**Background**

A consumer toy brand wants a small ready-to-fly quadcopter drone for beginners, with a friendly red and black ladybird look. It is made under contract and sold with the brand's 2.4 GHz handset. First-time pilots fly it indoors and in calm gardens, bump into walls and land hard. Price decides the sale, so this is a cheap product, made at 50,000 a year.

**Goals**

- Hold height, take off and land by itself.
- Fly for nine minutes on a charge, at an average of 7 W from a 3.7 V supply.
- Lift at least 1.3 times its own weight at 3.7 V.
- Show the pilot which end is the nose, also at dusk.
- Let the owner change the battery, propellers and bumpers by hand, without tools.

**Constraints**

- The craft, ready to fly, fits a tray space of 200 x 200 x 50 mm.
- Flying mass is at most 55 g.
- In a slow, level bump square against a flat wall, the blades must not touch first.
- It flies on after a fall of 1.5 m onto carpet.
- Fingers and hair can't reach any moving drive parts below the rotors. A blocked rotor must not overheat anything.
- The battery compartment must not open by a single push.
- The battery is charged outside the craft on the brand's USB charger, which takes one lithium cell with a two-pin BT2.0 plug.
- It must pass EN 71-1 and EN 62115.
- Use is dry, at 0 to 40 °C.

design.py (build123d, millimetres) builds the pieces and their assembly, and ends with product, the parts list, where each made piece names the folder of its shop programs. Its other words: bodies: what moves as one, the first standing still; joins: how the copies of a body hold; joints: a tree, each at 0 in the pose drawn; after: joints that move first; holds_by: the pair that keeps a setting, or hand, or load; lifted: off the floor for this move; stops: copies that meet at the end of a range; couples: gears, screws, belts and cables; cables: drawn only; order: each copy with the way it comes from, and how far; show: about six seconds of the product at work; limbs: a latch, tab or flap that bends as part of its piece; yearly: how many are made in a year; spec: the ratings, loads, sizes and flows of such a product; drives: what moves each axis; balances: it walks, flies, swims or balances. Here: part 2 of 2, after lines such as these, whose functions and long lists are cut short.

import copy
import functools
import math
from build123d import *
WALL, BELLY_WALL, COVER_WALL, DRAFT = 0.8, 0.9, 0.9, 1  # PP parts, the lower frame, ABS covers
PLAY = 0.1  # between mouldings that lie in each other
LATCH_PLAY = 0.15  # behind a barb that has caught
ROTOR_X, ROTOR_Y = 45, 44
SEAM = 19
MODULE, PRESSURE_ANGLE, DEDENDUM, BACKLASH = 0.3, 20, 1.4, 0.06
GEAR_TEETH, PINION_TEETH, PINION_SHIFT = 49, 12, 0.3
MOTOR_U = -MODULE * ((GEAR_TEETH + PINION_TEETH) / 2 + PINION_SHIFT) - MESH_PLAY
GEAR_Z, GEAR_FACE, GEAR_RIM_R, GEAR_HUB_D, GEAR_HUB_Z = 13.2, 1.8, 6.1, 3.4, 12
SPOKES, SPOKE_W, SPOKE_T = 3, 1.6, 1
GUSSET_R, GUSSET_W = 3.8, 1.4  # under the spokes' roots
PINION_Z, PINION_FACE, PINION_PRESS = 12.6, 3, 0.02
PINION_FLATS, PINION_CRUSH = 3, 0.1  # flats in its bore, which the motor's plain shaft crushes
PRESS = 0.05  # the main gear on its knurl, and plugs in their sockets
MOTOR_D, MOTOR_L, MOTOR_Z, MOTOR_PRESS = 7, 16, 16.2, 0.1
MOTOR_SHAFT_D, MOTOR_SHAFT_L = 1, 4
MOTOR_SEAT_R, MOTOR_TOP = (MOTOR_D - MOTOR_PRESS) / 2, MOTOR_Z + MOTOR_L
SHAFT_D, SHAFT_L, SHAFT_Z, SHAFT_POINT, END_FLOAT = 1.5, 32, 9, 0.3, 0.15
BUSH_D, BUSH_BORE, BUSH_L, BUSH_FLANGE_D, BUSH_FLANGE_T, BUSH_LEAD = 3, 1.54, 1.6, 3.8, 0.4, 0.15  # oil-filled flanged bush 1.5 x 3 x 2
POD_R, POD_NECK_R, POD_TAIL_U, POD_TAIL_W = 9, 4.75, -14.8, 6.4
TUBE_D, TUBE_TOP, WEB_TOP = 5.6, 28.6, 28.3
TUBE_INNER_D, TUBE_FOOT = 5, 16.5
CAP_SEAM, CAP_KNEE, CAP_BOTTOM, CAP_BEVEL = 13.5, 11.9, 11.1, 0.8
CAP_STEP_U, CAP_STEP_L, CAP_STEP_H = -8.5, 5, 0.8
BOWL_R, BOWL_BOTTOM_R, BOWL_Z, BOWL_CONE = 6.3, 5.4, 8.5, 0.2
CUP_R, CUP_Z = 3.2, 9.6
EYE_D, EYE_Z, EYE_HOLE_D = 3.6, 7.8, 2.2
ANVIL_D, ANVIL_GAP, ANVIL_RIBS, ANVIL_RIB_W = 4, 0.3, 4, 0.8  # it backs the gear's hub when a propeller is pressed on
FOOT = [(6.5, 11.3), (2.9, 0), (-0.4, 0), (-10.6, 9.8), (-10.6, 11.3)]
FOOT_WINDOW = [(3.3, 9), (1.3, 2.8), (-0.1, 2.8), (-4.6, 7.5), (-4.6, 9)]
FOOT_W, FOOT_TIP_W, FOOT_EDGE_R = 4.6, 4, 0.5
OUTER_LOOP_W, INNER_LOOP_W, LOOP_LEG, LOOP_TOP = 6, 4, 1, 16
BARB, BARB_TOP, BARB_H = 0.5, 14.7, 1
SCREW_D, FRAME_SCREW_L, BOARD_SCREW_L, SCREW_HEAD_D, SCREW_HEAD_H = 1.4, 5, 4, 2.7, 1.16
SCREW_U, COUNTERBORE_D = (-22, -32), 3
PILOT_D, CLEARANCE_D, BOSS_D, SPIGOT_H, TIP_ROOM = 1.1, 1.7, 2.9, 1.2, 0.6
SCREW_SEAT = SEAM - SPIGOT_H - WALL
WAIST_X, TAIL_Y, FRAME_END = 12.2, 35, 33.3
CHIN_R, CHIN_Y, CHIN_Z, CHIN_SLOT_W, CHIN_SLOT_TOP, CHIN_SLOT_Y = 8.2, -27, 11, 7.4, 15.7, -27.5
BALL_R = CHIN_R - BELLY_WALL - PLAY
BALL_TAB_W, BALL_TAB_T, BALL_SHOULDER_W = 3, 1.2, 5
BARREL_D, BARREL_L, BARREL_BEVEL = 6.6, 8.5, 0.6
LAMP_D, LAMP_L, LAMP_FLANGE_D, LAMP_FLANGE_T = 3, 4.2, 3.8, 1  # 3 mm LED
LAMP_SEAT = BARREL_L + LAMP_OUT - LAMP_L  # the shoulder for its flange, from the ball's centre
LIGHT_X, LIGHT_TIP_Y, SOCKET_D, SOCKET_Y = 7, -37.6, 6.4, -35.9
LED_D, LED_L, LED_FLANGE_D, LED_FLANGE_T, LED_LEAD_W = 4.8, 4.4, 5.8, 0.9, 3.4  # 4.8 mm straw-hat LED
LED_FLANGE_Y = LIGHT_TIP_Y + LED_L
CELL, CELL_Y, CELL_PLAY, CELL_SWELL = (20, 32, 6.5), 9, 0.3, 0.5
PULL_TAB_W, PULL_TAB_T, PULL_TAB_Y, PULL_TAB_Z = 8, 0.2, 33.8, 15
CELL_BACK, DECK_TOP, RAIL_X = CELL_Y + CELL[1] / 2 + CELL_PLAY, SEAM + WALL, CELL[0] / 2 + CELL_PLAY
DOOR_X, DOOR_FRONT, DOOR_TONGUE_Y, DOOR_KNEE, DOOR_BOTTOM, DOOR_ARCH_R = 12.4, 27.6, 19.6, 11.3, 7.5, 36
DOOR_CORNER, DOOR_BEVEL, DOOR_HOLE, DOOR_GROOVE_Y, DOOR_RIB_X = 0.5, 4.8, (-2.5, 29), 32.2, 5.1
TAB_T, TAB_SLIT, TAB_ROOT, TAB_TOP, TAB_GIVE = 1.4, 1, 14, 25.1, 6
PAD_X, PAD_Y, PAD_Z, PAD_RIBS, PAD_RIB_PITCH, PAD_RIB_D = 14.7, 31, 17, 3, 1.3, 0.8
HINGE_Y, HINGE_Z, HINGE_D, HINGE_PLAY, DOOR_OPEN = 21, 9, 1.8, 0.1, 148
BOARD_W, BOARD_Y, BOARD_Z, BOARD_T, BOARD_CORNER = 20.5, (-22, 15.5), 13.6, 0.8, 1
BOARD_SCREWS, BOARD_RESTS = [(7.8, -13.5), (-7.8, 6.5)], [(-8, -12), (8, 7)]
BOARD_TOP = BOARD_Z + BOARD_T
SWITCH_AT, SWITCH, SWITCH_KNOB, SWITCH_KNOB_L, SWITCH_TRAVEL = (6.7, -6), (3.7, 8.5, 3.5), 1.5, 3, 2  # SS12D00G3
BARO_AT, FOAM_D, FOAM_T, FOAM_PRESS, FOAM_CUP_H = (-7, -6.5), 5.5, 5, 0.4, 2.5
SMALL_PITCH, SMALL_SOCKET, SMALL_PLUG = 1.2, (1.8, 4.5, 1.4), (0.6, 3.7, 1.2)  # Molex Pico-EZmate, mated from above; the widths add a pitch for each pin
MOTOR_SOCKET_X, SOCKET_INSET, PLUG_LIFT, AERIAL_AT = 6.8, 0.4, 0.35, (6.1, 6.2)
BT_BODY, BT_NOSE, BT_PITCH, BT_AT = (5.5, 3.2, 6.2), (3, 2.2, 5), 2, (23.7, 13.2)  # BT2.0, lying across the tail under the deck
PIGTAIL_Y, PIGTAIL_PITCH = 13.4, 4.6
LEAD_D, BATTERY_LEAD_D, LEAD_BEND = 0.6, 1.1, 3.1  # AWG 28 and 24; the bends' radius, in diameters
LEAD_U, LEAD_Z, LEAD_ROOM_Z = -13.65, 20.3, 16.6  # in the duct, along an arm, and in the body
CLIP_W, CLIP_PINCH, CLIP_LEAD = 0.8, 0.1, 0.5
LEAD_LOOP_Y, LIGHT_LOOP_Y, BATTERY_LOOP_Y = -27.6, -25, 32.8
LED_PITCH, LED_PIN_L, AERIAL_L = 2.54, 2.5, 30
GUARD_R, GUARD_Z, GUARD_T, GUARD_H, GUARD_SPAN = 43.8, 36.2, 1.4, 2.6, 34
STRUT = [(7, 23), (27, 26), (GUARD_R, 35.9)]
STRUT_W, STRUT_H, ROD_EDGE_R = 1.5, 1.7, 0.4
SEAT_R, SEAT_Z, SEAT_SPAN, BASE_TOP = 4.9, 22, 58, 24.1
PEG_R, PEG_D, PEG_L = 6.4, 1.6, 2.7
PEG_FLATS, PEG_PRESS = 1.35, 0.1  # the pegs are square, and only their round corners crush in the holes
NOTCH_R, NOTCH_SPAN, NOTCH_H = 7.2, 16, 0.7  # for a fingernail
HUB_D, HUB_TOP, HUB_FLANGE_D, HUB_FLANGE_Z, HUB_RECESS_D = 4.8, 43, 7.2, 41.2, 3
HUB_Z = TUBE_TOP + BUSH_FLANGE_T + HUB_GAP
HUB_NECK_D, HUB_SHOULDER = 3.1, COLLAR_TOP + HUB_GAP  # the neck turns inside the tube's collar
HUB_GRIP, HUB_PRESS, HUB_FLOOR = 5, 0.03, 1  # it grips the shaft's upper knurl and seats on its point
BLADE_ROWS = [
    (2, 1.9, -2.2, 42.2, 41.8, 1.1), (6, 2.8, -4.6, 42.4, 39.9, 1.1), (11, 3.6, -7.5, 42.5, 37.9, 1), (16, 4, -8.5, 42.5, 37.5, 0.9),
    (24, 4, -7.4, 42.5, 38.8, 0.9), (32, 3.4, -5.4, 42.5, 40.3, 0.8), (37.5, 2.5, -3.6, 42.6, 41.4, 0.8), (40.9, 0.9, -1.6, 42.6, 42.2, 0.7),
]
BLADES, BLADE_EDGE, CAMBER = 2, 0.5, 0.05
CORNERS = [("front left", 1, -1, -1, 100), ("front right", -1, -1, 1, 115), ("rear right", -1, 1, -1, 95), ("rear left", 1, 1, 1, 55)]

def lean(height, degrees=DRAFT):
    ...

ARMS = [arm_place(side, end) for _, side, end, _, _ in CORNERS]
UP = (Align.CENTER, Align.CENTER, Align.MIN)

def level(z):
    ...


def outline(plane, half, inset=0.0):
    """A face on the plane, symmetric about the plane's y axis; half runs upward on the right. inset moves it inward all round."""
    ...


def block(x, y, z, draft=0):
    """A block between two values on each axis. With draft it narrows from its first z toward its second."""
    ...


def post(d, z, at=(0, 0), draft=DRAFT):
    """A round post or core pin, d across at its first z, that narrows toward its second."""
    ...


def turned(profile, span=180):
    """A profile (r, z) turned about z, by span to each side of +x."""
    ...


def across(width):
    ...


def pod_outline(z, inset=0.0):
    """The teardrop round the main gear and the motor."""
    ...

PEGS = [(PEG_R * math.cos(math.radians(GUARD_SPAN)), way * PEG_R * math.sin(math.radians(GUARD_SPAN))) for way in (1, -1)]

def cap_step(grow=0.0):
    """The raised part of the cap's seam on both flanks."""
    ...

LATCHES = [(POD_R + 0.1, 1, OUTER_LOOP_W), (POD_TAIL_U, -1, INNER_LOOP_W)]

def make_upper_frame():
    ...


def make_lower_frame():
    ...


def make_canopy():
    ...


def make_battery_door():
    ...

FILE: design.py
# ---------------------------------------------------------------- nose


@functools.cache
def make_nose_pod():
    """The searchlight's ball, about the ball's centre; it looks along +z and its tab points to +y."""
    r, neck = BARREL_D / 2, math.sqrt(BALL_R**2 - (BARREL_D / 2) ** 2)
    inner, bore = BALL_R - COVER_WALL, (LAMP_D + PLAY / 2) / 2
    tube = bore + COVER_WALL + PLAY
    with BuildPart() as pod:
        with BuildSketch(Plane.XZ):
            with BuildLine():
                RadiusArc((BALL_R, 0), (r, neck), -BALL_R)
                Polyline((r, neck), (r - 0.1, BARREL_L - BARREL_BEVEL), (bore + 0.3, BARREL_L), (bore, BARREL_L), (bore + lean(BARREL_L - LAMP_SEAT), LAMP_SEAT + 0.2), (bore + 0.2, LAMP_SEAT),
                         (tube, LAMP_SEAT), (tube + 0.1, math.sqrt(inner**2 - (tube + 0.1) ** 2)))
                RadiusArc((tube + 0.1, math.sqrt(inner**2 - (tube + 0.1) ** 2)), (inner, 0), inner)
                Line((inner, 0), (BALL_R, 0))
            make_face()
        revolve(axis=Axis.Z)
        # Tab and shoulder under the upper frame's tongue
        with BuildSketch():
            shoulder = SEAM - CHIN_Z - LATCH_PLAY
            add(outline(Plane.XY, [(BALL_SHOULDER_W / 2, inner + 0.05), (BALL_SHOULDER_W / 2, shoulder), (BALL_TAB_W / 2, shoulder), (BALL_TAB_W / 2, shoulder + 1), (BALL_TAB_W / 2 - 0.4, shoulder + 1.5)]))
        extrude(amount=BALL_TAB_T)
    return pod.part


# ---------------------------------------------------------------- cap, guard, propeller


@functools.cache
def cap_body(wall=0.0):
    """The cap's dish with its bowl under the gear and its cup under the pinion; with a wall, the room inside."""
    side, top = wall + lean(SEAM - CAP_SEAM), CAP_SEAM + CAP_STEP_H
    with BuildPart() as body:
        loft([pod_outline(CAP_BOTTOM + wall, side + CAP_BEVEL - 0.65 * wall), pod_outline(CAP_KNEE + 0.4 * wall, side + lean(CAP_SEAM - CAP_KNEE)), pod_outline(top, side)], ruled=True)
        add(turned([(0, BOWL_Z - BOWL_CONE + wall), (BOWL_BOTTOM_R - 0.7 * wall, BOWL_Z + wall), (BOWL_R - 0.7 * wall, CAP_BOTTOM + wall), (0, CAP_BOTTOM + wall)]))
        add(post(2 * (CUP_R - wall), (CAP_BOTTOM + wall, CUP_Z + wall), (MOTOR_U, 0), 5 * DRAFT))
    return body.part


def loop_openings():
    return [block((face - way * 0.15, face + way * 2), across(width - 2 * LOOP_LEG), (CAP_BOTTOM, BARB_TOP + LATCH_PLAY)) for face, way, width in LATCHES]


@functools.cache
def make_pod_cap():
    with BuildPart() as foot:
        with BuildSketch(Plane.XZ):
            Polygon(*FOOT, align=None)
        extrude(amount=FOOT_W, both=True)
        extrude(outline(Plane.YZ, [(FOOT_TIP_W / 2, 0), (FOOT_W / 2, FOOT[0][1])]), amount=20, both=True, mode=Mode.INTERSECT)
        fillet([edge for edge in foot.edges() if edge.bounding_box().min.Z < PLAY], FOOT_EDGE_R)
        with BuildSketch(Plane.XZ):
            Polygon(*FOOT_WINDOW, align=None)
        extrude(amount=FOOT_W, both=True, mode=Mode.SUBTRACT)
    with BuildPart() as cap:
        add(cap_body())
        add(foot.part)
        add(post(EYE_D, (BOWL_Z, EYE_Z), draft=5 * DRAFT))
        add(cap_body(WALL), mode=Mode.SUBTRACT)
        add(block(across(40), across(40), (CAP_SEAM, SEAM)) - cap_step(), mode=Mode.SUBTRACT)
        # Anvil under the gear's hub, ribbed to the bowl over the foot's legs. Its bore for the shaft's end is blind
        floor, anvil, well = BOWL_Z + WALL / 2, GEAR_HUB_Z - ANVIL_GAP, EYE_Z + WALL
        add(post(ANVIL_D, (floor, anvil)))
        with PolarLocations(0, ANVIL_RIBS):
            add(block((0, BOWL_R), across(ANVIL_RIB_W), (floor, CAP_BOTTOM), DRAFT) & cap_body(WALL / 2))
        add(turned([(0, well), (EYE_HOLE_D / 2 - lean(anvil - well), well), (EYE_HOLE_D / 2, anvil - 0.2), (EYE_HOLE_D / 2 + 0.2, anvil), (0, anvil)]), mode=Mode.SUBTRACT)
        # A loop at each end, on two legs
        for face, way, width in LATCHES:
            back, front = face + way * PLAY / 2, face + way * (PLAY / 2 + WALL)
            with BuildSketch(Plane.XZ):
                Polygon((face - way * 0.9, CAP_KNEE - 0.2), (front, CAP_KNEE - 0.2), (front, LOOP_TOP), (back + way * 0.35, LOOP_TOP), (back, LOOP_TOP - 0.5), (back, CAP_SEAM), (face - way * 0.9, CAP_SEAM), align=None)
            extrude(amount=width / 2, both=True)
        add(loop_openings(), mode=Mode.SUBTRACT)
    return cap.part


@functools.cache
def make_guard():
    r, tip = (PEG_D + PEG_PRESS) / 2, SEAT_Z - PEG_L
    peg = turned([(0, tip), (r - 0.3, tip), (r, tip + 0.3), (r, SEAT_Z), (0, SEAT_Z)]) & block(across(PEG_FLATS), across(PEG_FLATS), (tip, SEAT_Z))
    with BuildPart() as strut:
        with BuildLine(Plane.XZ) as path:
            ThreePointArc(*STRUT)
        with BuildSketch(Plane(path.line @ 0, x_dir=(0, 1, 0), z_dir=path.line % 0)):
            RectangleRounded(STRUT_W, STRUT_H, ROD_EDGE_R)
        sweep(path=path.line)
    with BuildPart() as guard:
        span = GUARD_SPAN + 1.4
        with BuildSketch(Plane.XZ.rotated((0, 0, -span))):
            with Locations((GUARD_R, GUARD_Z)):
                RectangleRounded(GUARD_T, GUARD_H, ROD_EDGE_R)
        revolve(axis=Axis.Z, revolution_arc=2 * span)
        with Locations(Rot(Z=GUARD_SPAN), Rot(Z=-GUARD_SPAN)):
            add(strut.part)
        add(turned([(SEAT_R + PLAY, SEAT_Z), (POD_R - 0.3, SEAT_Z), (POD_R - 0.3, STRUT[0][1] + 0.2), (POD_R - 1.2, BASE_TOP), (SEAT_R + PLAY, BASE_TOP)], SEAT_SPAN - 1))
        add(turned([(NOTCH_R, SEAT_Z), (POD_R, SEAT_Z), (POD_R, SEAT_Z + NOTCH_H), (NOTCH_R + PLAY, SEAT_Z + NOTCH_H)], NOTCH_SPAN), mode=Mode.SUBTRACT)
        with Locations(*PEGS):
            add(peg)
    return guard.part


def blade_section(row, hand):
    r, lead, trail, high, low, thickness = row
    middle = ((lead + trail) / 2 * hand, (high + low) / 2 + CAMBER * (lead - trail))
    with BuildSketch(Plane.YZ.offset(r)) as section:
        with BuildLine():
            top, under = (ThreePointArc((lead * hand, high + way * BLADE_EDGE / 2), (middle[0], middle[1] + way * thickness / 2), (trail * hand, low + way * BLADE_EDGE / 2)) for way in (1, -1))
            Line(top @ 0, under @ 0)
            Line(top @ 1, under @ 1)
        make_face()
    return section.sketch


def propeller(hand):
    """hand 1 lifts when it turns anticlockwise, seen from above; -1 is its mirror image."""
    bore, r, eye = (SHAFT_D - HUB_PRESS) / 2, HUB_D / 2, SHAFT_D / 2 - SHAFT_POINT
    floor = SHAFT_Z + SHAFT_L
    with BuildPart() as blade:
        loft([blade_section(row, 1) for row in BLADE_ROWS])
    with BuildPart() as rotor:
        add(turned([(bore + 0.35, HUB_Z), (HUB_NECK_D / 2, HUB_Z), (HUB_NECK_D / 2 + lean(HUB_SHOULDER - HUB_Z), HUB_SHOULDER),
                    (r - lean(HUB_FLANGE_Z - HUB_Z) / 2, HUB_SHOULDER), (r + lean(HUB_FLANGE_Z - HUB_Z) / 2, HUB_FLANGE_Z), (HUB_FLANGE_D / 2, HUB_FLANGE_Z + 0.2),
                    (HUB_FLANGE_D / 2, HUB_TOP - 0.4), (HUB_FLANGE_D / 2 - 0.6, HUB_TOP), (HUB_RECESS_D / 2 + 0.1, HUB_TOP), (HUB_RECESS_D / 2, floor + HUB_FLOOR),
                    (eye, floor + HUB_FLOOR), (eye, floor), (bore, floor - bore + eye), (bore, floor - HUB_GRIP), (bore + 0.1, floor - HUB_GRIP - 0.2), (bore + 0.17, HUB_Z + 0.3)]))
        with PolarLocations(0, BLADES):
            add(blade.part if hand > 0 else mirror(blade.part, Plane.XZ, mode=Mode.PRIVATE))
    return rotor.part


@functools.cache
def make_propeller_a():
    return propeller(-1)


@functools.cache
def make_propeller_b():
    return propeller(1)


# ---------------------------------------------------------------- drive


def spur_outline(teeth, shift):
    """Involute teeth, each thinned by half the backlash; the first lies on +x."""
    alpha, pitch_r = math.radians(PRESSURE_ANGLE), MODULE * teeth / 2
    base, tip, root = pitch_r * math.cos(alpha), pitch_r + MODULE * (1 + shift), pitch_r - MODULE * (DEDENDUM - shift)
    thickness = MODULE * (math.pi / 2 + 2 * shift * math.tan(alpha)) - BACKLASH / 2

    def flank(r, tooth, way):
        roll = math.acos(min(base / r, 1))
        angle = 2 * math.pi * tooth / teeth + way * (thickness / (2 * pitch_r) + math.tan(alpha) - alpha - math.tan(roll) + roll)
        return (r * math.cos(angle), r * math.sin(angle))

    start = max(base, root)
    with BuildSketch() as sketch:
        with BuildLine():
            for tooth in range(teeth):
                for way in (-1, 1):
                    ThreePointArc(*(flank(r, tooth, way) for r in (start, (start + tip) / 2, tip)))
                    if root < base:
                        Line(flank(root, tooth, way), flank(base, tooth, way))
                Line(flank(tip, tooth, -1), flank(tip, tooth, 1))
                Line(flank(root, tooth, 1), flank(root, tooth + 1, -1))
        make_face()
    return sketch.sketch


GEAR_HUB_TOP = TUBE_FOOT - BUSH_FLANGE_T - END_FLOAT


@functools.cache
def make_main_gear():
    with BuildPart() as gear:
        with BuildSketch(level(GEAR_Z)):
            add(spur_outline(GEAR_TEETH, 0))
            Circle(GEAR_RIM_R, mode=Mode.SUBTRACT)
        extrude(amount=GEAR_FACE)
        with BuildSketch(level(GEAR_Z)):
            with PolarLocations((GEAR_RIM_R + 0.4) / 2, SPOKES):
                Rectangle(GEAR_RIM_R + 0.4, SPOKE_W)
        extrude(amount=SPOKE_T)
        add(post(GEAR_HUB_D, (GEAR_Z, GEAR_HUB_TOP)))
        add(post(GEAR_HUB_D, (GEAR_Z, GEAR_HUB_Z)))
        with PolarLocations(0, SPOKES):
            add(block((0, GUSSET_R), across(GUSSET_W), (GEAR_Z, GEAR_HUB_Z), DRAFT))
        with Locations((0, 0, GEAR_HUB_TOP)):
            CounterSinkHole((SHAFT_D - PRESS) / 2, SHAFT_D / 2 + 0.2, counter_sink_angle=60)
    return gear.part


@functools.cache
def make_pinion():
    with BuildPart() as pinion:
        extrude(spur_outline(PINION_TEETH, PINION_SHIFT), amount=PINION_FACE, dir=(0, 0, 1))
        with BuildSketch():
            Circle((MOTOR_SHAFT_D - PINION_PRESS) / 2)
            RegularPolygon((MOTOR_SHAFT_D - PINION_CRUSH) / 2, PINION_FLATS, major_radius=False, mode=Mode.INTERSECT)
        extrude(amount=PINION_FACE, mode=Mode.SUBTRACT)
        add(post(MOTOR_SHAFT_D + 0.3, (PINION_FACE, PINION_FACE - 0.4), draft=30), mode=Mode.SUBTRACT)
    return pinion.part


@functools.cache
def make_rotor_shaft():
    """Its two knurls, under the main gear and the propeller, are rolled on and drawn smooth"""
    with BuildPart() as shaft:
        Cylinder(SHAFT_D / 2, SHAFT_L, align=UP)
        chamfer(shaft.edges().filter_by(GeomType.CIRCLE), SHAFT_POINT)
    return shaft.part


# ---------------------------------------------------------------- board


BOARD_OUTLINE = [(BOARD_W / 2, y) for y in BOARD_Y]


def make_control_board():
    with BuildPart() as board:
        with BuildSketch() as plan:
            add(outline(Plane.XY, BOARD_OUTLINE))
            fillet(plan.vertices(), BOARD_CORNER)
            with Locations(*BOARD_SCREWS):
                Circle(CLEARANCE_D / 2, mode=Mode.SUBTRACT)
        extrude(amount=BOARD_T)
    return board.part


def make_barometer_foam():
    """Open-cell and without adhesive: the deck's cup holds it, and it gives over the sensor's lid."""
    with BuildPart() as foam:
        Cylinder(FOAM_D / 2, FOAM_T, align=UP)
    return foam.part


# ---------------------------------------------------------------- bought parts


def make_bush():
    """The flange stands on z = 0 and the seat points down."""
    r, bore = BUSH_D / 2, BUSH_BORE / 2
    with BuildPart() as bush:
        with BuildSketch(Plane.XZ):
            Polygon((bore, BUSH_LEAD - BUSH_L), (bore + BUSH_LEAD, -BUSH_L), (r - BUSH_LEAD, -BUSH_L), (r, 2 * BUSH_LEAD - BUSH_L), (r, 0), (BUSH_FLANGE_D / 2, 0), (BUSH_FLANGE_D / 2, BUSH_FLANGE_T),
                    (bore + BUSH_LEAD, BUSH_FLANGE_T), (bore, BUSH_FLANGE_T - BUSH_LEAD), align=None)
        revolve(axis=Axis.Z)
    return bush.part


def make_motor_can():
    with BuildPart() as can:
        Cylinder(MOTOR_D / 2, MOTOR_L, align=UP)
        chamfer(can.edges().filter_by(GeomType.CIRCLE), 0.3)
        Cylinder(MOTOR_SHAFT_D / 2 + 0.02, MOTOR_L - 3, align=UP, mode=Mode.SUBTRACT)
    return can.part


def make_motor_rotor():
    with BuildPart() as rotor:
        with Locations((0, 0, -MOTOR_SHAFT_L)):
            Cylinder(MOTOR_SHAFT_D / 2, MOTOR_SHAFT_L + MOTOR_L - 3.1, align=UP)
    return rotor.part


def led(d, length, flange_d, flange_t, pin_l, dome_r):
    """Its flange lies under z = 0."""
    with BuildPart() as lamp:
        Cylinder(d / 2, length, align=UP)
        fillet(lamp.edges().sort_by(Axis.Z)[-1], dome_r)
        with Locations((0, 0, -flange_t)):
            Cylinder(flange_d / 2, flange_t, align=UP)
        with Locations(*((x, 0, -flange_t - pin_l) for x in across(LED_PITCH))):
            Box(0.5, 0.5, pin_l, align=UP)
    return lamp.part


def make_headlight():
    return led(LED_D, LED_L, LED_FLANGE_D, LED_FLANGE_T, LED_PIN_L, LED_D / 2 - 0.3)


def make_searchlight():
    return led(LAMP_D, LAMP_L, LAMP_FLANGE_D, LAMP_FLANGE_T, LED_PIN_L, LAMP_D / 2 - 0.15)


def make_screw(length):
    with BuildPart() as screw:
        with BuildSketch(Plane.XZ):
            Polygon((0, -length), (0.15, -length), (SCREW_D / 2, 0.8 * SCREW_D - length), (SCREW_D / 2, 0), (SCREW_HEAD_D / 2, 0), (SCREW_HEAD_D / 2, 0.67), (0.95, SCREW_HEAD_H), (0, SCREW_HEAD_H), align=None)
        revolve(axis=Axis.Z)
        with BuildSketch(level(SCREW_HEAD_H)):
            Rectangle(1.4, 0.35)
            Rectangle(0.35, 1.4)
        extrude(amount=-0.6, mode=Mode.SUBTRACT)
    return screw.part


def make_battery():
    """With its pull tab of tape, which the door folds down; it stands 10 out of the tail when the door is open."""
    back, fold, top, end = CELL[1] / 2, PULL_TAB_Y - CELL_Y, CELL[2], PULL_TAB_Z - DECK_TOP
    with BuildPart() as cell:
        Box(*CELL, align=UP)
        fillet(cell.edges().filter_by(Axis.Y), 1.2)
        with BuildSketch(Plane.YZ):
            Polygon((back, top), (fold, top), (fold, end), (fold - PULL_TAB_T, end), (fold - PULL_TAB_T, top - PULL_TAB_T), (back, top - PULL_TAB_T), align=None)
        extrude(amount=PULL_TAB_W / 2, both=True)
    return cell.part


def make_switch_case():
    """It hangs under z = 0."""
    with BuildPart() as case:
        with Locations((0, 0, -SWITCH[2])):
            Box(*SWITCH, align=UP)
            Box(SWITCH_KNOB + 0.1, SWITCH_KNOB + SWITCH_TRAVEL, 2, align=UP, mode=Mode.SUBTRACT)
        with Locations((0, 0, 0.5 - SWITCH[2])):
            Box(SWITCH_KNOB + 0.7, SWITCH_KNOB + SWITCH_TRAVEL + 2, 1.5, align=UP, mode=Mode.SUBTRACT)
    return case.part


def make_switch_slider():
    with BuildPart() as slider:
        with Locations((0, 0, -SWITCH[2] - SWITCH_KNOB_L)):
            Box(SWITCH_KNOB, SWITCH_KNOB, SWITCH_KNOB_L + 1, align=UP)
        with Locations((0, 0, 0.55 - SWITCH[2])):
            Box(SWITCH_KNOB + 0.6, SWITCH_KNOB + 1.6, 1.4, align=UP)
    return slider.part


def small_plug(pins, tight=0.0):
    """It lies on z = 0 with its wires leaving at y = 0 toward +y; the key on one side lets it in one way only."""
    width, (_, length, height) = SMALL_PLUG[0] + pins * SMALL_PITCH - tight, SMALL_PLUG
    with BuildPart() as part:
        add(block(across(width), (-length, 0), (0, height)))
        add(block((0, width / 2 + 0.3), (-length, 1 - length), (0, height)))
    return part.part


def small_socket(pins):
    """A tray that stands on z = 0, open upward and at y = 0."""
    with BuildPart() as part:
        add(block(across(SMALL_SOCKET[0] + pins * SMALL_PITCH), (-SMALL_SOCKET[1], 0), (0, SMALL_SOCKET[2])))
        with Locations((0, 0, PLUG_LIFT)):
            add(small_plug(pins, PRESS), mode=Mode.SUBTRACT)
    return part.part


def battery_nose(tight=0.0):
    """It points to -x, with a key along one side."""
    length, width, height = BT_NOSE
    with BuildPart() as nose:
        add(block((-length, 0), across(width - tight), across(height - tight)))
        add(block((-length, 0), (0, width / 2 + 0.25), (0.5, 1.5)))
    return nose.part


def make_battery_plug():
    with BuildPart() as part:
        add([block((0, BT_BODY[0]), across(BT_BODY[1]), across(BT_BODY[2])), battery_nose()])
    return part.part


def make_battery_socket():
    with BuildPart() as part:
        add(block((-BT_BODY[0], 0), across(BT_BODY[1]), across(BT_BODY[2])))
        add(battery_nose(PRESS), mode=Mode.SUBTRACT)
    return part.part


# ---------------------------------------------------------------- assembly

# The mouths of the board's sockets: the four motors in the order of CORNERS, and the lights
MOUTH_Y = (BOARD_Y[0] + SOCKET_INSET, BOARD_Y[1] - SOCKET_INSET)
SOCKETS = [Pos(side * MOTOR_SOCKET_X, MOUTH_Y[end > 0], BOARD_TOP) * Rot(Z=90 - 90 * end) for _, side, end, _, _ in CORNERS]
LIGHT_SOCKET = Pos(0, MOUTH_Y[0], BOARD_TOP) * Rot(Z=180)
NOSE_POD = Pos(0, CHIN_Y, CHIN_Z) * Rot(X=90)
MOTOR = Pos(MOTOR_U, 0, MOTOR_Z)
BLADES_AT = [Pos(side * ROTOR_X, end * ROTOR_Y) * Rot(Z=angle) for _, side, end, _, angle in CORNERS]

if __name__ == "__main__":
    can, rotor, headlight, bush = make_motor_can(), make_motor_rotor(), make_headlight(), make_bush()
    frame_screw, board_screw = make_screw(FRAME_SCREW_L), make_screw(BOARD_SCREW_L)
    motor_socket, motor_plug = small_socket(2), small_plug(2)
    assembly = Compound(children=[
        Pos() * make_lower_frame(),  # Lower frame-1
        Pos() * make_upper_frame(),  # Upper frame-1
        Pos() * make_canopy(),  # Canopy-1
        Pos() * make_battery_door(),  # Battery door-1
        NOSE_POD * make_nose_pod(),  # Nose pod-1
        NOSE_POD * Pos(Z=LAMP_SEAT) * make_searchlight(),  # Searchlight-1
        *[Pos(side * LIGHT_X, LED_FLANGE_Y, SEAM) * Rot(X=90) * headlight for side in (1, -1)],  # Headlight
        *[arm * make_pod_cap() for arm in ARMS],  # Pod cap
        *[arm * make_guard() for arm in ARMS],  # Guard
        BLADES_AT[0] * make_propeller_a(),  # Red propeller A-1
        BLADES_AT[1] * make_propeller_b(),  # Red propeller B-1
        BLADES_AT[2] * make_propeller_a(),  # Black propeller A-1
        BLADES_AT[3] * make_propeller_b(),  # Black propeller B-1
        *[arm * Pos(Z=SHAFT_Z) * make_rotor_shaft() for arm in ARMS],  # Rotor shaft
        *[arm * make_main_gear() for arm in ARMS],  # Main gear
        *[arm * Pos(MOTOR_U, 0, PINION_Z) * make_pinion() for arm in ARMS],  # Pinion
        *[arm * end * bush for end in (Pos(Z=TUBE_TOP), Pos(Z=TUBE_FOOT) * Rot(X=180)) for arm in ARMS],  # Bush
        *[arm * MOTOR * can for arm in ARMS],  # Motor can
        *[arm * MOTOR * rotor for arm in ARMS],  # Motor rotor
        Pos(Z=BOARD_Z) * make_control_board(),  # Control board-1
        Pos(*BARO_AT, BOARD_TOP) * make_barometer_foam(),  # Barometer foam-1
        Pos(*SWITCH_AT, BOARD_Z) * make_switch_case(),  # Power switch-1
        Pos(*SWITCH_AT, BOARD_Z) * Pos(Y=-SWITCH_TRAVEL / 2) * make_switch_slider(),  # Switch slider-1
        *[place * motor_socket for place in SOCKETS],  # Socket
        *[place * Pos(Z=PLUG_LIFT) * motor_plug for place in SOCKETS],  # Plug
        LIGHT_SOCKET * small_socket(3),  # Light socket-1
        LIGHT_SOCKET * Pos(Z=PLUG_LIFT) * small_plug(3),  # Light plug-1
        Pos(0, *BT_AT) * make_battery_socket(),  # Battery socket-1
        Pos(0, *BT_AT) * make_battery_plug(),  # Battery plug-1
        Pos(0, CELL_Y, DECK_TOP) * make_battery(),  # Battery-1
        *[arm * Pos(u, 0, SCREW_SEAT) * Rot(X=180) * frame_screw for arm in ARMS for u in SCREW_U],  # Frame screw
        *[Pos(*at, BOARD_TOP) * board_screw for at in BOARD_SCREWS],  # Board screw
    ])


def lead(d, colour, corners):
    """A wire in the frame, straight from corner to corner and bent round each."""
    corners = [Vector(corner) for corner in corners]
    ways = [(b - a).normalized() for a, b in zip(corners, corners[1:])]
    through = [(corners[0], ways[0])]
    for corner, before, after in zip(corners[1:], ways, ways[1:]):
        reach = LEAD_BEND * d * math.tan(math.radians(before.get_angle(after)) / 2)
        through += [(corner - before * reach, before), (corner + after * reach, after)]
    through.append((corners[-1], ways[-1]))
    return {"d": d, "finish": f"{colour} plastic", "through": [["frame", list(point), list(way)] for point, way in through]}


PLUG_Z = BOARD_TOP + PLUG_LIFT + SMALL_PLUG[2] / 2


def motor_lead(arm, side, end, way):
    """From the brush cap down the duct, through the clips on the arm's front side, and into the plug. way 1 is the lead nearer the wall."""
    hand, top = -side, MOTOR_TOP + LEAD_D / 2
    duct, clip = hand * way * LEAD_D / 2, hand * (BOSS_D / 2 + LEAD_D - CLIP_PINCH / 2 + way * (LEAD_D - CLIP_PINCH) / 2)
    in_arm = [(MOTOR_U - 1, duct, top), (LEAD_U, duct, top), (LEAD_U, duct, LEAD_Z), (SCREW_U[0] + 5.5, duct, LEAD_Z), (SCREW_U[0] + 2.5, clip, LEAD_Z)]
    pin, bend = MOTOR_SOCKET_X + way * end * SMALL_PITCH / 2, way * LEAD_D / 2
    if end > 0:  # under the deck, ahead of the door's post
        in_arm += [(SCREW_U[1] - 3.4, clip, LEAD_Z), (SCREW_U[1] - 6, clip, LEAD_ROOM_Z)]
        in_body = [(pin, MOUTH_Y[1] + 3 - bend, PLUG_Z)]
    else:  # with a loop in the nose
        in_arm += [(SCREW_U[1] - 9 + 2 * bend, clip, LEAD_Z)]
        in_body = [(LIGHT_X + 4.2 + bend, LEAD_LOOP_Y - bend, LEAD_ROOM_Z), (pin, LEAD_LOOP_Y - bend, PLUG_Z)]
    plus, minus = ("red", "blue") if side * end < 0 else ("white", "black")
    corners = [*((arm * Pos(point)).position for point in in_arm), *((side * x, y, z) for x, y, z in [*in_body, (pin, MOUTH_Y[end > 0], PLUG_Z)])]
    return lead(LEAD_D, plus if side * way > 0 else minus, corners)


LED_PINS_END, LAMP_PINS_END = LED_FLANGE_Y + LED_FLANGE_T + LED_PIN_L, CHIN_Y - LAMP_SEAT + LAMP_FLANGE_T + LED_PIN_L


def light_lead(pole):
    """To the right headlight: its anode from the plug's first pin, its cathode from the searchlight's. Each crimp of the plug takes one lead."""
    x, turn = pole * LED_PITCH / 2 - LIGHT_X, LIGHT_LOOP_Y - pole * LEAD_D / 2
    to_plug = [(-SMALL_PITCH, turn, PLUG_Z + LEAD_D), (-SMALL_PITCH, MOUTH_Y[0], PLUG_Z)]
    to_searchlight = [(-LED_PITCH / 2, turn, CHIN_Z - LEAD_D), (-LED_PITCH / 2, LAMP_PINS_END, CHIN_Z)]
    corners = [(x, LED_PINS_END, SEAM), (x, turn, SEAM - LEAD_D), *(to_plug if pole < 0 else to_searchlight)]
    return lead(LEAD_D, "red" if pole < 0 else "black", corners)


def light_link(pole):
    """On from the right headlight's leg to the left one's, behind the upper frame's tongue."""
    right, left = (pole * LED_PITCH / 2 + side * LIGHT_X for side in (-1, 1))
    turn, high = LIGHT_LOOP_Y + LEAD_D, SEAM + (3 + pole) * LEAD_D / 2
    return lead(LEAD_D, "red" if pole < 0 else "black", [(right, LED_PINS_END, SEAM), (right, turn, high), (left, turn, high), (left, LED_PINS_END, SEAM)])


def searchlight_lead(pole):
    x, pin = pole * LED_PITCH / 2, (pole + 1) * SMALL_PITCH / 2
    corners = [(x, LAMP_PINS_END, CHIN_Z), (x, LAMP_PINS_END + 1.5, CHIN_Z), (pin, MOUTH_Y[0] - 1.5, PLUG_Z), (pin, MOUTH_Y[0], PLUG_Z)]
    return lead(LEAD_D, "yellow" if pole > 0 else "black", corners)


BT_LOOP_X = BT_BODY[0] + LEAD_BEND * BATTERY_LEAD_D + PLAY


def battery_lead(pole):
    """The cell's own leads, 40 long: across the tail over the door's ribs, and down to the plug."""
    step, high, low = pole * BATTERY_LEAD_D / 2, DECK_TOP + CELL[2] - 2, BT_AT[1] - pole * BT_PITCH / 2
    x, y = -CELL[0] / 2 + 2.5 - step, BATTERY_LOOP_Y - 1.6 + step
    corners = [(x, CELL_Y + CELL[1] / 2, high), (x, y, high), (BT_LOOP_X, y, high), (BT_LOOP_X, y, low), (BT_LOOP_X, BT_AT[0], low), (BT_BODY[0], BT_AT[0], low)]
    return lead(BATTERY_LEAD_D, "red" if pole > 0 else "black", corners)


def pigtail(pole):
    """The board's leads to the battery socket, 40 long, so that the pair is plugged outside the tail."""
    step, under, low = pole * BATTERY_LEAD_D / 2, SEAM - 1.3, BT_AT[1] - pole * BT_PITCH / 2
    x, out, high, y = pole * PIGTAIL_PITCH / 2, -DOOR_RIB_X - 1.8 - step, DECK_TOP + 2.2 - step, BATTERY_LOOP_Y - step
    corners = [(x, PIGTAIL_Y, BOARD_TOP), (x, PIGTAIL_Y, under), (out, BT_AT[0], under + 0.5), (out, y, high), (-BT_LOOP_X, y, low), (-BT_LOOP_X, BT_AT[0], low), (-BT_BODY[0], BT_AT[0], low)]
    return lead(BATTERY_LEAD_D, "red" if pole > 0 else "black", corners)

def aerial():
    """A quarter wave at 2.4 GHz, laid forward under the deck."""
    (x, y), z = AERIAL_AT, SEAM - 1
    return lead(LEAD_D, "white", [(x, y, BOARD_TOP), (x, y, z), (x / 2, y - AERIAL_L + z - BOARD_TOP, z)])


def copies(name, *numbers):
    return [f"{name}-{number}" for number in numbers]


def put(names, way, travel):
    return {"put": names, "from": way, "travel": travel}


ABOVE, BELOW, FOUR = [0, 0, 1], [0, 0, -1], (1, 2, 3, 4)
NAMES = [name for name, *_ in CORNERS]
PROPELLERS = ["Red propeller A-1", "Red propeller B-1", "Black propeller A-1", "Black propeller B-1"]
TABS = {"left tab": 1, "right tab": -1}
BLACK, RED = "#1c1c1f plastic", "#d9202e plastic"
MOTOR_NAME = "coreless brushed DC motor 716, 3.7 V 4 W, 55000 rpm, with leads"
SWITCH_NAME = "slide switch SS12D00G3, 0.5 A"

product = {
    "name": "Angry Bug 2.0 toy quadcopter drone",
    "yearly": 50000,
    "pieces": {
        "Lower frame": {"folder": "lower_frame", "material": "PP", "finish": BLACK},
        "Upper frame": {"folder": "upper_frame", "material": "PP", "finish": BLACK},
        "Canopy": {"folder": "canopy", "material": "ABS", "finish": RED},
        "Battery door": {"folder": "battery_door", "material": "PP", "finish": BLACK},
        "Nose pod": {"folder": "nose_pod", "material": "ABS", "finish": BLACK},
        "Pod cap": {"folder": "pod_cap", "material": "PP", "finish": BLACK},
        "Guard": {"folder": "guard", "material": "PP", "finish": BLACK},
        "Red propeller A": {"folder": "propeller_a", "material": "PP", "finish": RED},
        "Red propeller B": {"folder": "propeller_b", "material": "PP", "finish": RED},
        "Black propeller A": {"folder": "propeller_a", "material": "PP", "finish": BLACK},
        "Black propeller B": {"folder": "propeller_b", "material": "PP", "finish": BLACK},
        "Rotor shaft": {"folder": "rotor_shaft", "material": "stainless steel 420", "finish": "stainless steel"},
        "Main gear": {"folder": "main_gear", "material": "acetal (POM)", "finish": "white plastic"},
        "Pinion": {"folder": "pinion", "material": "PA6", "finish": "white plastic"},
        "Control board": {"folder": "control_board", "material": "FR4", "finish": "green plastic"},
        "Barometer foam": {"folder": "barometer_foam", "material": "foam", "finish": "black foam"},
        # The winding's mass is counted with the can, and the rotor is only its shaft
        "Motor can": {"bought": MOTOR_NAME, "material": "steel", "finish": "nickel", "grams": 2.6},
        "Motor rotor": {"bought": MOTOR_NAME, "material": "steel", "finish": "steel", "grams": 0.1},
        "Headlight": {"bought": "LED 4.8 mm straw hat, diffused, blue-white, 3 V 20 mA", "material": "epoxy", "finish": "#cfd0ff plastic", "grams": 0.15},
        "Searchlight": {"bought": "LED 3 mm, clear, white, 3 V 20 mA", "material": "epoxy", "finish": "clear", "grams": 0.1},
        "Bush": {"bought": "oil-filled sintered flanged bush 1.5 x 3 x 2", "material": "sintered bronze", "finish": "bronze", "grams": 0.08},
        "Power switch": {"bought": SWITCH_NAME, "material": "steel", "finish": "nickel", "grams": 0.2},
        "Switch slider": {"bought": SWITCH_NAME, "material": "PA6", "finish": BLACK, "grams": 0.05},
        "Socket": {"bought": "Pico-EZmate 78171-0002 socket, 1.2 mm, 2 pins, 3 A", "material": "PA6", "finish": BLACK, "grams": 0.04},
        "Plug": {"bought": "Pico-EZmate 78172-0002 plug, 1.2 mm, 2 pins, 3 A", "material": "PA6", "finish": BLACK, "grams": 0.02},
        "Light socket": {"bought": "Pico-EZmate 78171-0003 socket, 1.2 mm, 3 pins", "material": "PA6", "finish": BLACK, "grams": 0.05},
        "Light plug": {"bought": "Pico-EZmate 78172-0003 plug, 1.2 mm, 3 pins", "material": "PA6", "finish": BLACK, "grams": 0.03},
        "Battery socket": {"bought": "BT2.0 socket, 2 pins, 9 A, on leads", "material": "PA6", "finish": "white plastic", "grams": 0.2},
        "Battery plug": {"bought": "BT2.0 plug, 2 pins, 9 A, on the cell's leads", "material": "PA6", "finish": "white plastic", "grams": 0.2},
        "Battery": {"bought": "LiPo battery 3.7 V 0.3 Ah 25C, 652030, with protection board, thermistor and pull tab", "material": "aluminium", "finish": "aluminium", "grams": 8},  # a soft pouch of aluminium foil
        "Frame screw": {"bought": f"TAPPING {SCREW_D}x{FRAME_SCREW_L}"},
        "Board screw": {"bought": f"TAPPING {SCREW_D}x{BOARD_SCREW_L}"},
    },
    "bodies": {
        "frame": ["Lower frame-1", "Upper frame-1"],
        **{f"{name} rotor": [propeller, f"Rotor shaft-{n}", f"Main gear-{n}"] for n, name, propeller in zip(FOUR, NAMES, PROPELLERS)},
        **{f"{name} armature": [f"Motor rotor-{n}", f"Pinion-{n}"] for n, name in zip(FOUR, NAMES)},
        "door": ["Battery door-1"],
        "slider": ["Switch slider-1"],
    },
    "joins": [
        ["Canopy-1", "Upper frame-1", "snap"],
        ["Searchlight-1", "Nose pod-1", "glue"],
        *([copy, "Lower frame-1", "snap"] for copy in copies("Pod cap", *FOUR)),
        *([copy, "Upper frame-1", "press"] for copy in [*copies("Guard", *FOUR), *copies("Motor can", *FOUR), *copies("Bush", *range(1, 9))]),
        *([propeller, f"Rotor shaft-{n}", "press"] for n, propeller in zip(FOUR, PROPELLERS)),
        *([f"Main gear-{n}", f"Rotor shaft-{n}", "press"] for n in FOUR),
        *([f"Pinion-{n}", f"Motor rotor-{n}", "press"] for n in FOUR),
        *([copy, "Control board-1", "solder"] for copy in ["Power switch-1", "Light socket-1", *copies("Socket", *FOUR)]),
        # The plugs hold by their friction locks and pull out by hand
        *([f"Plug-{n}", f"Socket-{n}", "press"] for n in FOUR),
        ["Light plug-1", "Light socket-1", "press"],
        ["Battery plug-1", "Battery socket-1", "press"],
        ["Barometer foam-1", "Upper frame-1", "press"],
    ],
    "joints": [
        *({"name": f"{name} rotor", "type": "hinge", "on": "frame", "moves": f"{name} rotor", "at": list((arm * Pos(Z=SEAM)).position), "axis": [0, 0, sense]}
          for arm, (name, _, _, sense, _) in zip(ARMS, CORNERS)),
        *({"name": f"{name} motor", "type": "hinge", "on": "frame", "moves": f"{name} armature", "at": list((arm * MOTOR).position), "axis": [0, 0, sense]}
          for arm, (name, _, _, sense, _) in zip(ARMS, CORNERS)),
        {"name": "door", "type": "hinge", "on": "frame", "moves": "door", "at": [0, HINGE_Y, HINGE_Z], "axis": [-1, 0, 0], "range": [0, DOOR_OPEN],
         "after": dict.fromkeys(TABS, TAB_GIVE), "holds_by": ["left tab", "Upper frame-1"], "lifted": True},
        # On at 0, toward the nose
        {"name": "switch", "type": "slide", "on": "frame", "moves": "slider", "at": [*SWITCH_AT, BOARD_Z - SWITCH[2]], "axis": [0, 1, 0], "range": [0, SWITCH_TRAVEL],
         "holds_by": ["Switch slider-1", "Power switch-1"]},
    ],
    "limbs": [
        {"name": name, "of": "Battery door-1", "box": [[min(x), DOOR_FRONT - PLAY, TAB_ROOT + PLAY], [max(x), TAIL_Y + PLAY, TAB_TOP + PLAY]],
         "at": [side * (DOOR_X - TAB_T / 2), (DOOR_FRONT + TAIL_Y) / 2, TAB_ROOT + PLAY], "axis": [0, -side, 0], "range": [0, TAB_GIVE]}
        for name, side in TABS.items() for x in [(side * (DOOR_X - TAB_T - TAB_SLIT / 2 - 0.2), side * (PAD_X + 1))]
    ],
    "stops": [
        {"joint": "door", "at": 0, "between": ["Battery door-1", "Canopy-1"]},
        {"joint": "door", "at": DOOR_OPEN, "between": ["Battery door-1", "Lower frame-1"]},
        *({"joint": "switch", "at": at, "between": ["Switch slider-1", "Power switch-1"]} for at in (0, SWITCH_TRAVEL)),
    ],
    "couples": [
        {"follows": f"{name} motor", "drive": f"{name} rotor", "ratio": -GEAR_TEETH / PINION_TEETH, "between": [f"Pinion-{n}", f"Main gear-{n}"]} for n, name in zip(FOUR, NAMES)
    ],
    # Each motor gives 0.33 mN m continuously and 1.5 mN m stalled; through the gears at 90% that is 1.2 and 5.5 mN m.
    # A hover takes 7,500 rpm and 0.8 mN m; flat out the rotors lift 70 g at 3.7 V, and 83 g at 9,900 rpm on a full cell.
    "drives": [{"joint": f"{name} rotor", "by": [f"Motor can-{n}", f"Motor rotor-{n}"], "rated": 0.0012, "peak": 0.0055, "speed": 59400} for n, name in zip(FOUR, NAMES)],
    "balances": True,
    # +BATT  3.7 V from the cell (25C, 7.5 A) through its protection board, the BT2.0 pair (9 A), AWG 24 leads to J1 and the fuse F1:
    #        1.4 A in a hover, 2.9 A in a short climb; with all four motors stalled the cell's own resistance holds it to 7 A
    # VSW    +BATT behind the power switch, 75 mA: regulator and lights
    # +3V0   from the regulator U5, 35 mA: controller U1, receiver U2, inertial sensor U3 and barometer U4, all on the board
    # Motors 1 to 4 (1.6 ohm): 0.45 A each in a hover, 0.7 A flat out and 2.3 A stalled (2.6 on a full cell), switched by Q1 to Q4 (5.7 A),
    #        a pair of AWG 28 leads to each of J2 to J5 (3 A)
    # Lights: two headlights and the searchlight, 11 mA each, 16 on a full cell, switched by Q5, three leads from J6 that are soldered on from lamp to lamp
    # Blocked rotor: U1 reads the front and the rear pair's current at the shunts R18 and R19, and stops all motors within 0.3 s if it is 1.6 times what their pulses should draw
    # Stop: the handset's stop key or a lost link ends the pulses; with the switch off the gates' resistors hold all motors still
    "cables": [
        *(motor_lead(arm, side, end, way) for arm, (_, side, end, _, _) in zip(ARMS, CORNERS) for way in (1, -1)),
        *(wire(pole) for wire in (light_lead, light_link, searchlight_lead, battery_lead, pigtail) for pole in (1, -1)),
        aerial(),
    ],
    "order": [
        {"put": ["Lower frame-1"]},
        {"group": "board", "steps": [
            {"put": ["Control board-1"]},
            put(["Power switch-1", "Switch slider-1"], BELOW, 10),
            put([*copies("Socket", *FOUR), "Light socket-1"], ABOVE, 10),
        ]},
        put(["Battery door-1"], ABOVE, 20),
        put(["@board"], ABOVE, 20),
        put(copies("Board screw", 1, 2), ABOVE, 15),
        # The socket comes on the board's leads and the plug on the cell's; the owner joins them outside the open door and tucks them in
        {"group": "battery pair", "steps": [{"put": ["Battery socket-1"]}, put(["Battery plug-1"], [1, 0, 0], 10)]},
        put(["@battery pair"], ABOVE, 20),
        {"group": "ball", "steps": [{"put": ["Nose pod-1"]}, put(["Searchlight-1"], [0, 1, 0], 15)]},
        {"put": ["@ball"], "path": [[0, 0, 1.3], [0, 2.2, 0.2], [0, 0, 20]]},
        put(copies("Headlight", 1, 2), ABOVE, 10),
        put(["Light plug-1"], ABOVE, 15),
        *({"group": f"motor {n}", "steps": [{"put": [f"Motor can-{n}", f"Motor rotor-{n}"]}, put([f"Pinion-{n}"], BELOW, 10)]} for n in FOUR),
        # Each motor's leads are pushed into its arm's clips, and its plug is laid up through the frame's open top
        {"group": "top", "steps": [
            {"put": ["Upper frame-1"]},
            put(copies("Bush", *FOUR), ABOVE, 10),
            put([*copies("Bush", 5, 6, 7, 8), "Barometer foam-1"], BELOW, 10),
            *(put([f"@motor {n}"], BELOW, 30) for n in FOUR),
        ]},
        put(["@top"], ABOVE, 25),
        put(copies("Frame screw", *range(1, 9)), BELOW, 25),
        put(copies("Plug", *FOUR), ABOVE, 15),
        *({"group": f"spindle {n}", "steps": [{"put": [f"Rotor shaft-{n}"]}, put([f"Main gear-{n}"], BELOW, 15)]} for n in FOUR),
        *(put([f"@spindle {n}"], BELOW, 45) for n in FOUR),
        put(copies("Pod cap", *FOUR), BELOW, 20),
        put(copies("Guard", *FOUR), ABOVE, 25),
        put(PROPELLERS, ABOVE, 20),
        # In use the cell goes in and out through the door
        put(["Battery-1"], ABOVE, 15),
        put(["Canopy-1"], ABOVE, 25),
    ],
    "show": [
        {"move": {"switch": SWITCH_TRAVEL}, "seconds": 0.4},
        {"move": {"switch": 0}, "seconds": 0.4},
        {"light": True, "seconds": 0.4},
        {"move": {f"{name} rotor": 720 for name in NAMES}, "seconds": 1.8},
        {"move": {f"{name} rotor": 3600 for name in NAMES}, "seconds": 3, "steady": True},
    ],
    "spec": {"size": [None, None, 45], "grams": 44, "volts": 3.7, "watts": 7, "run_hours": 0.15},
}
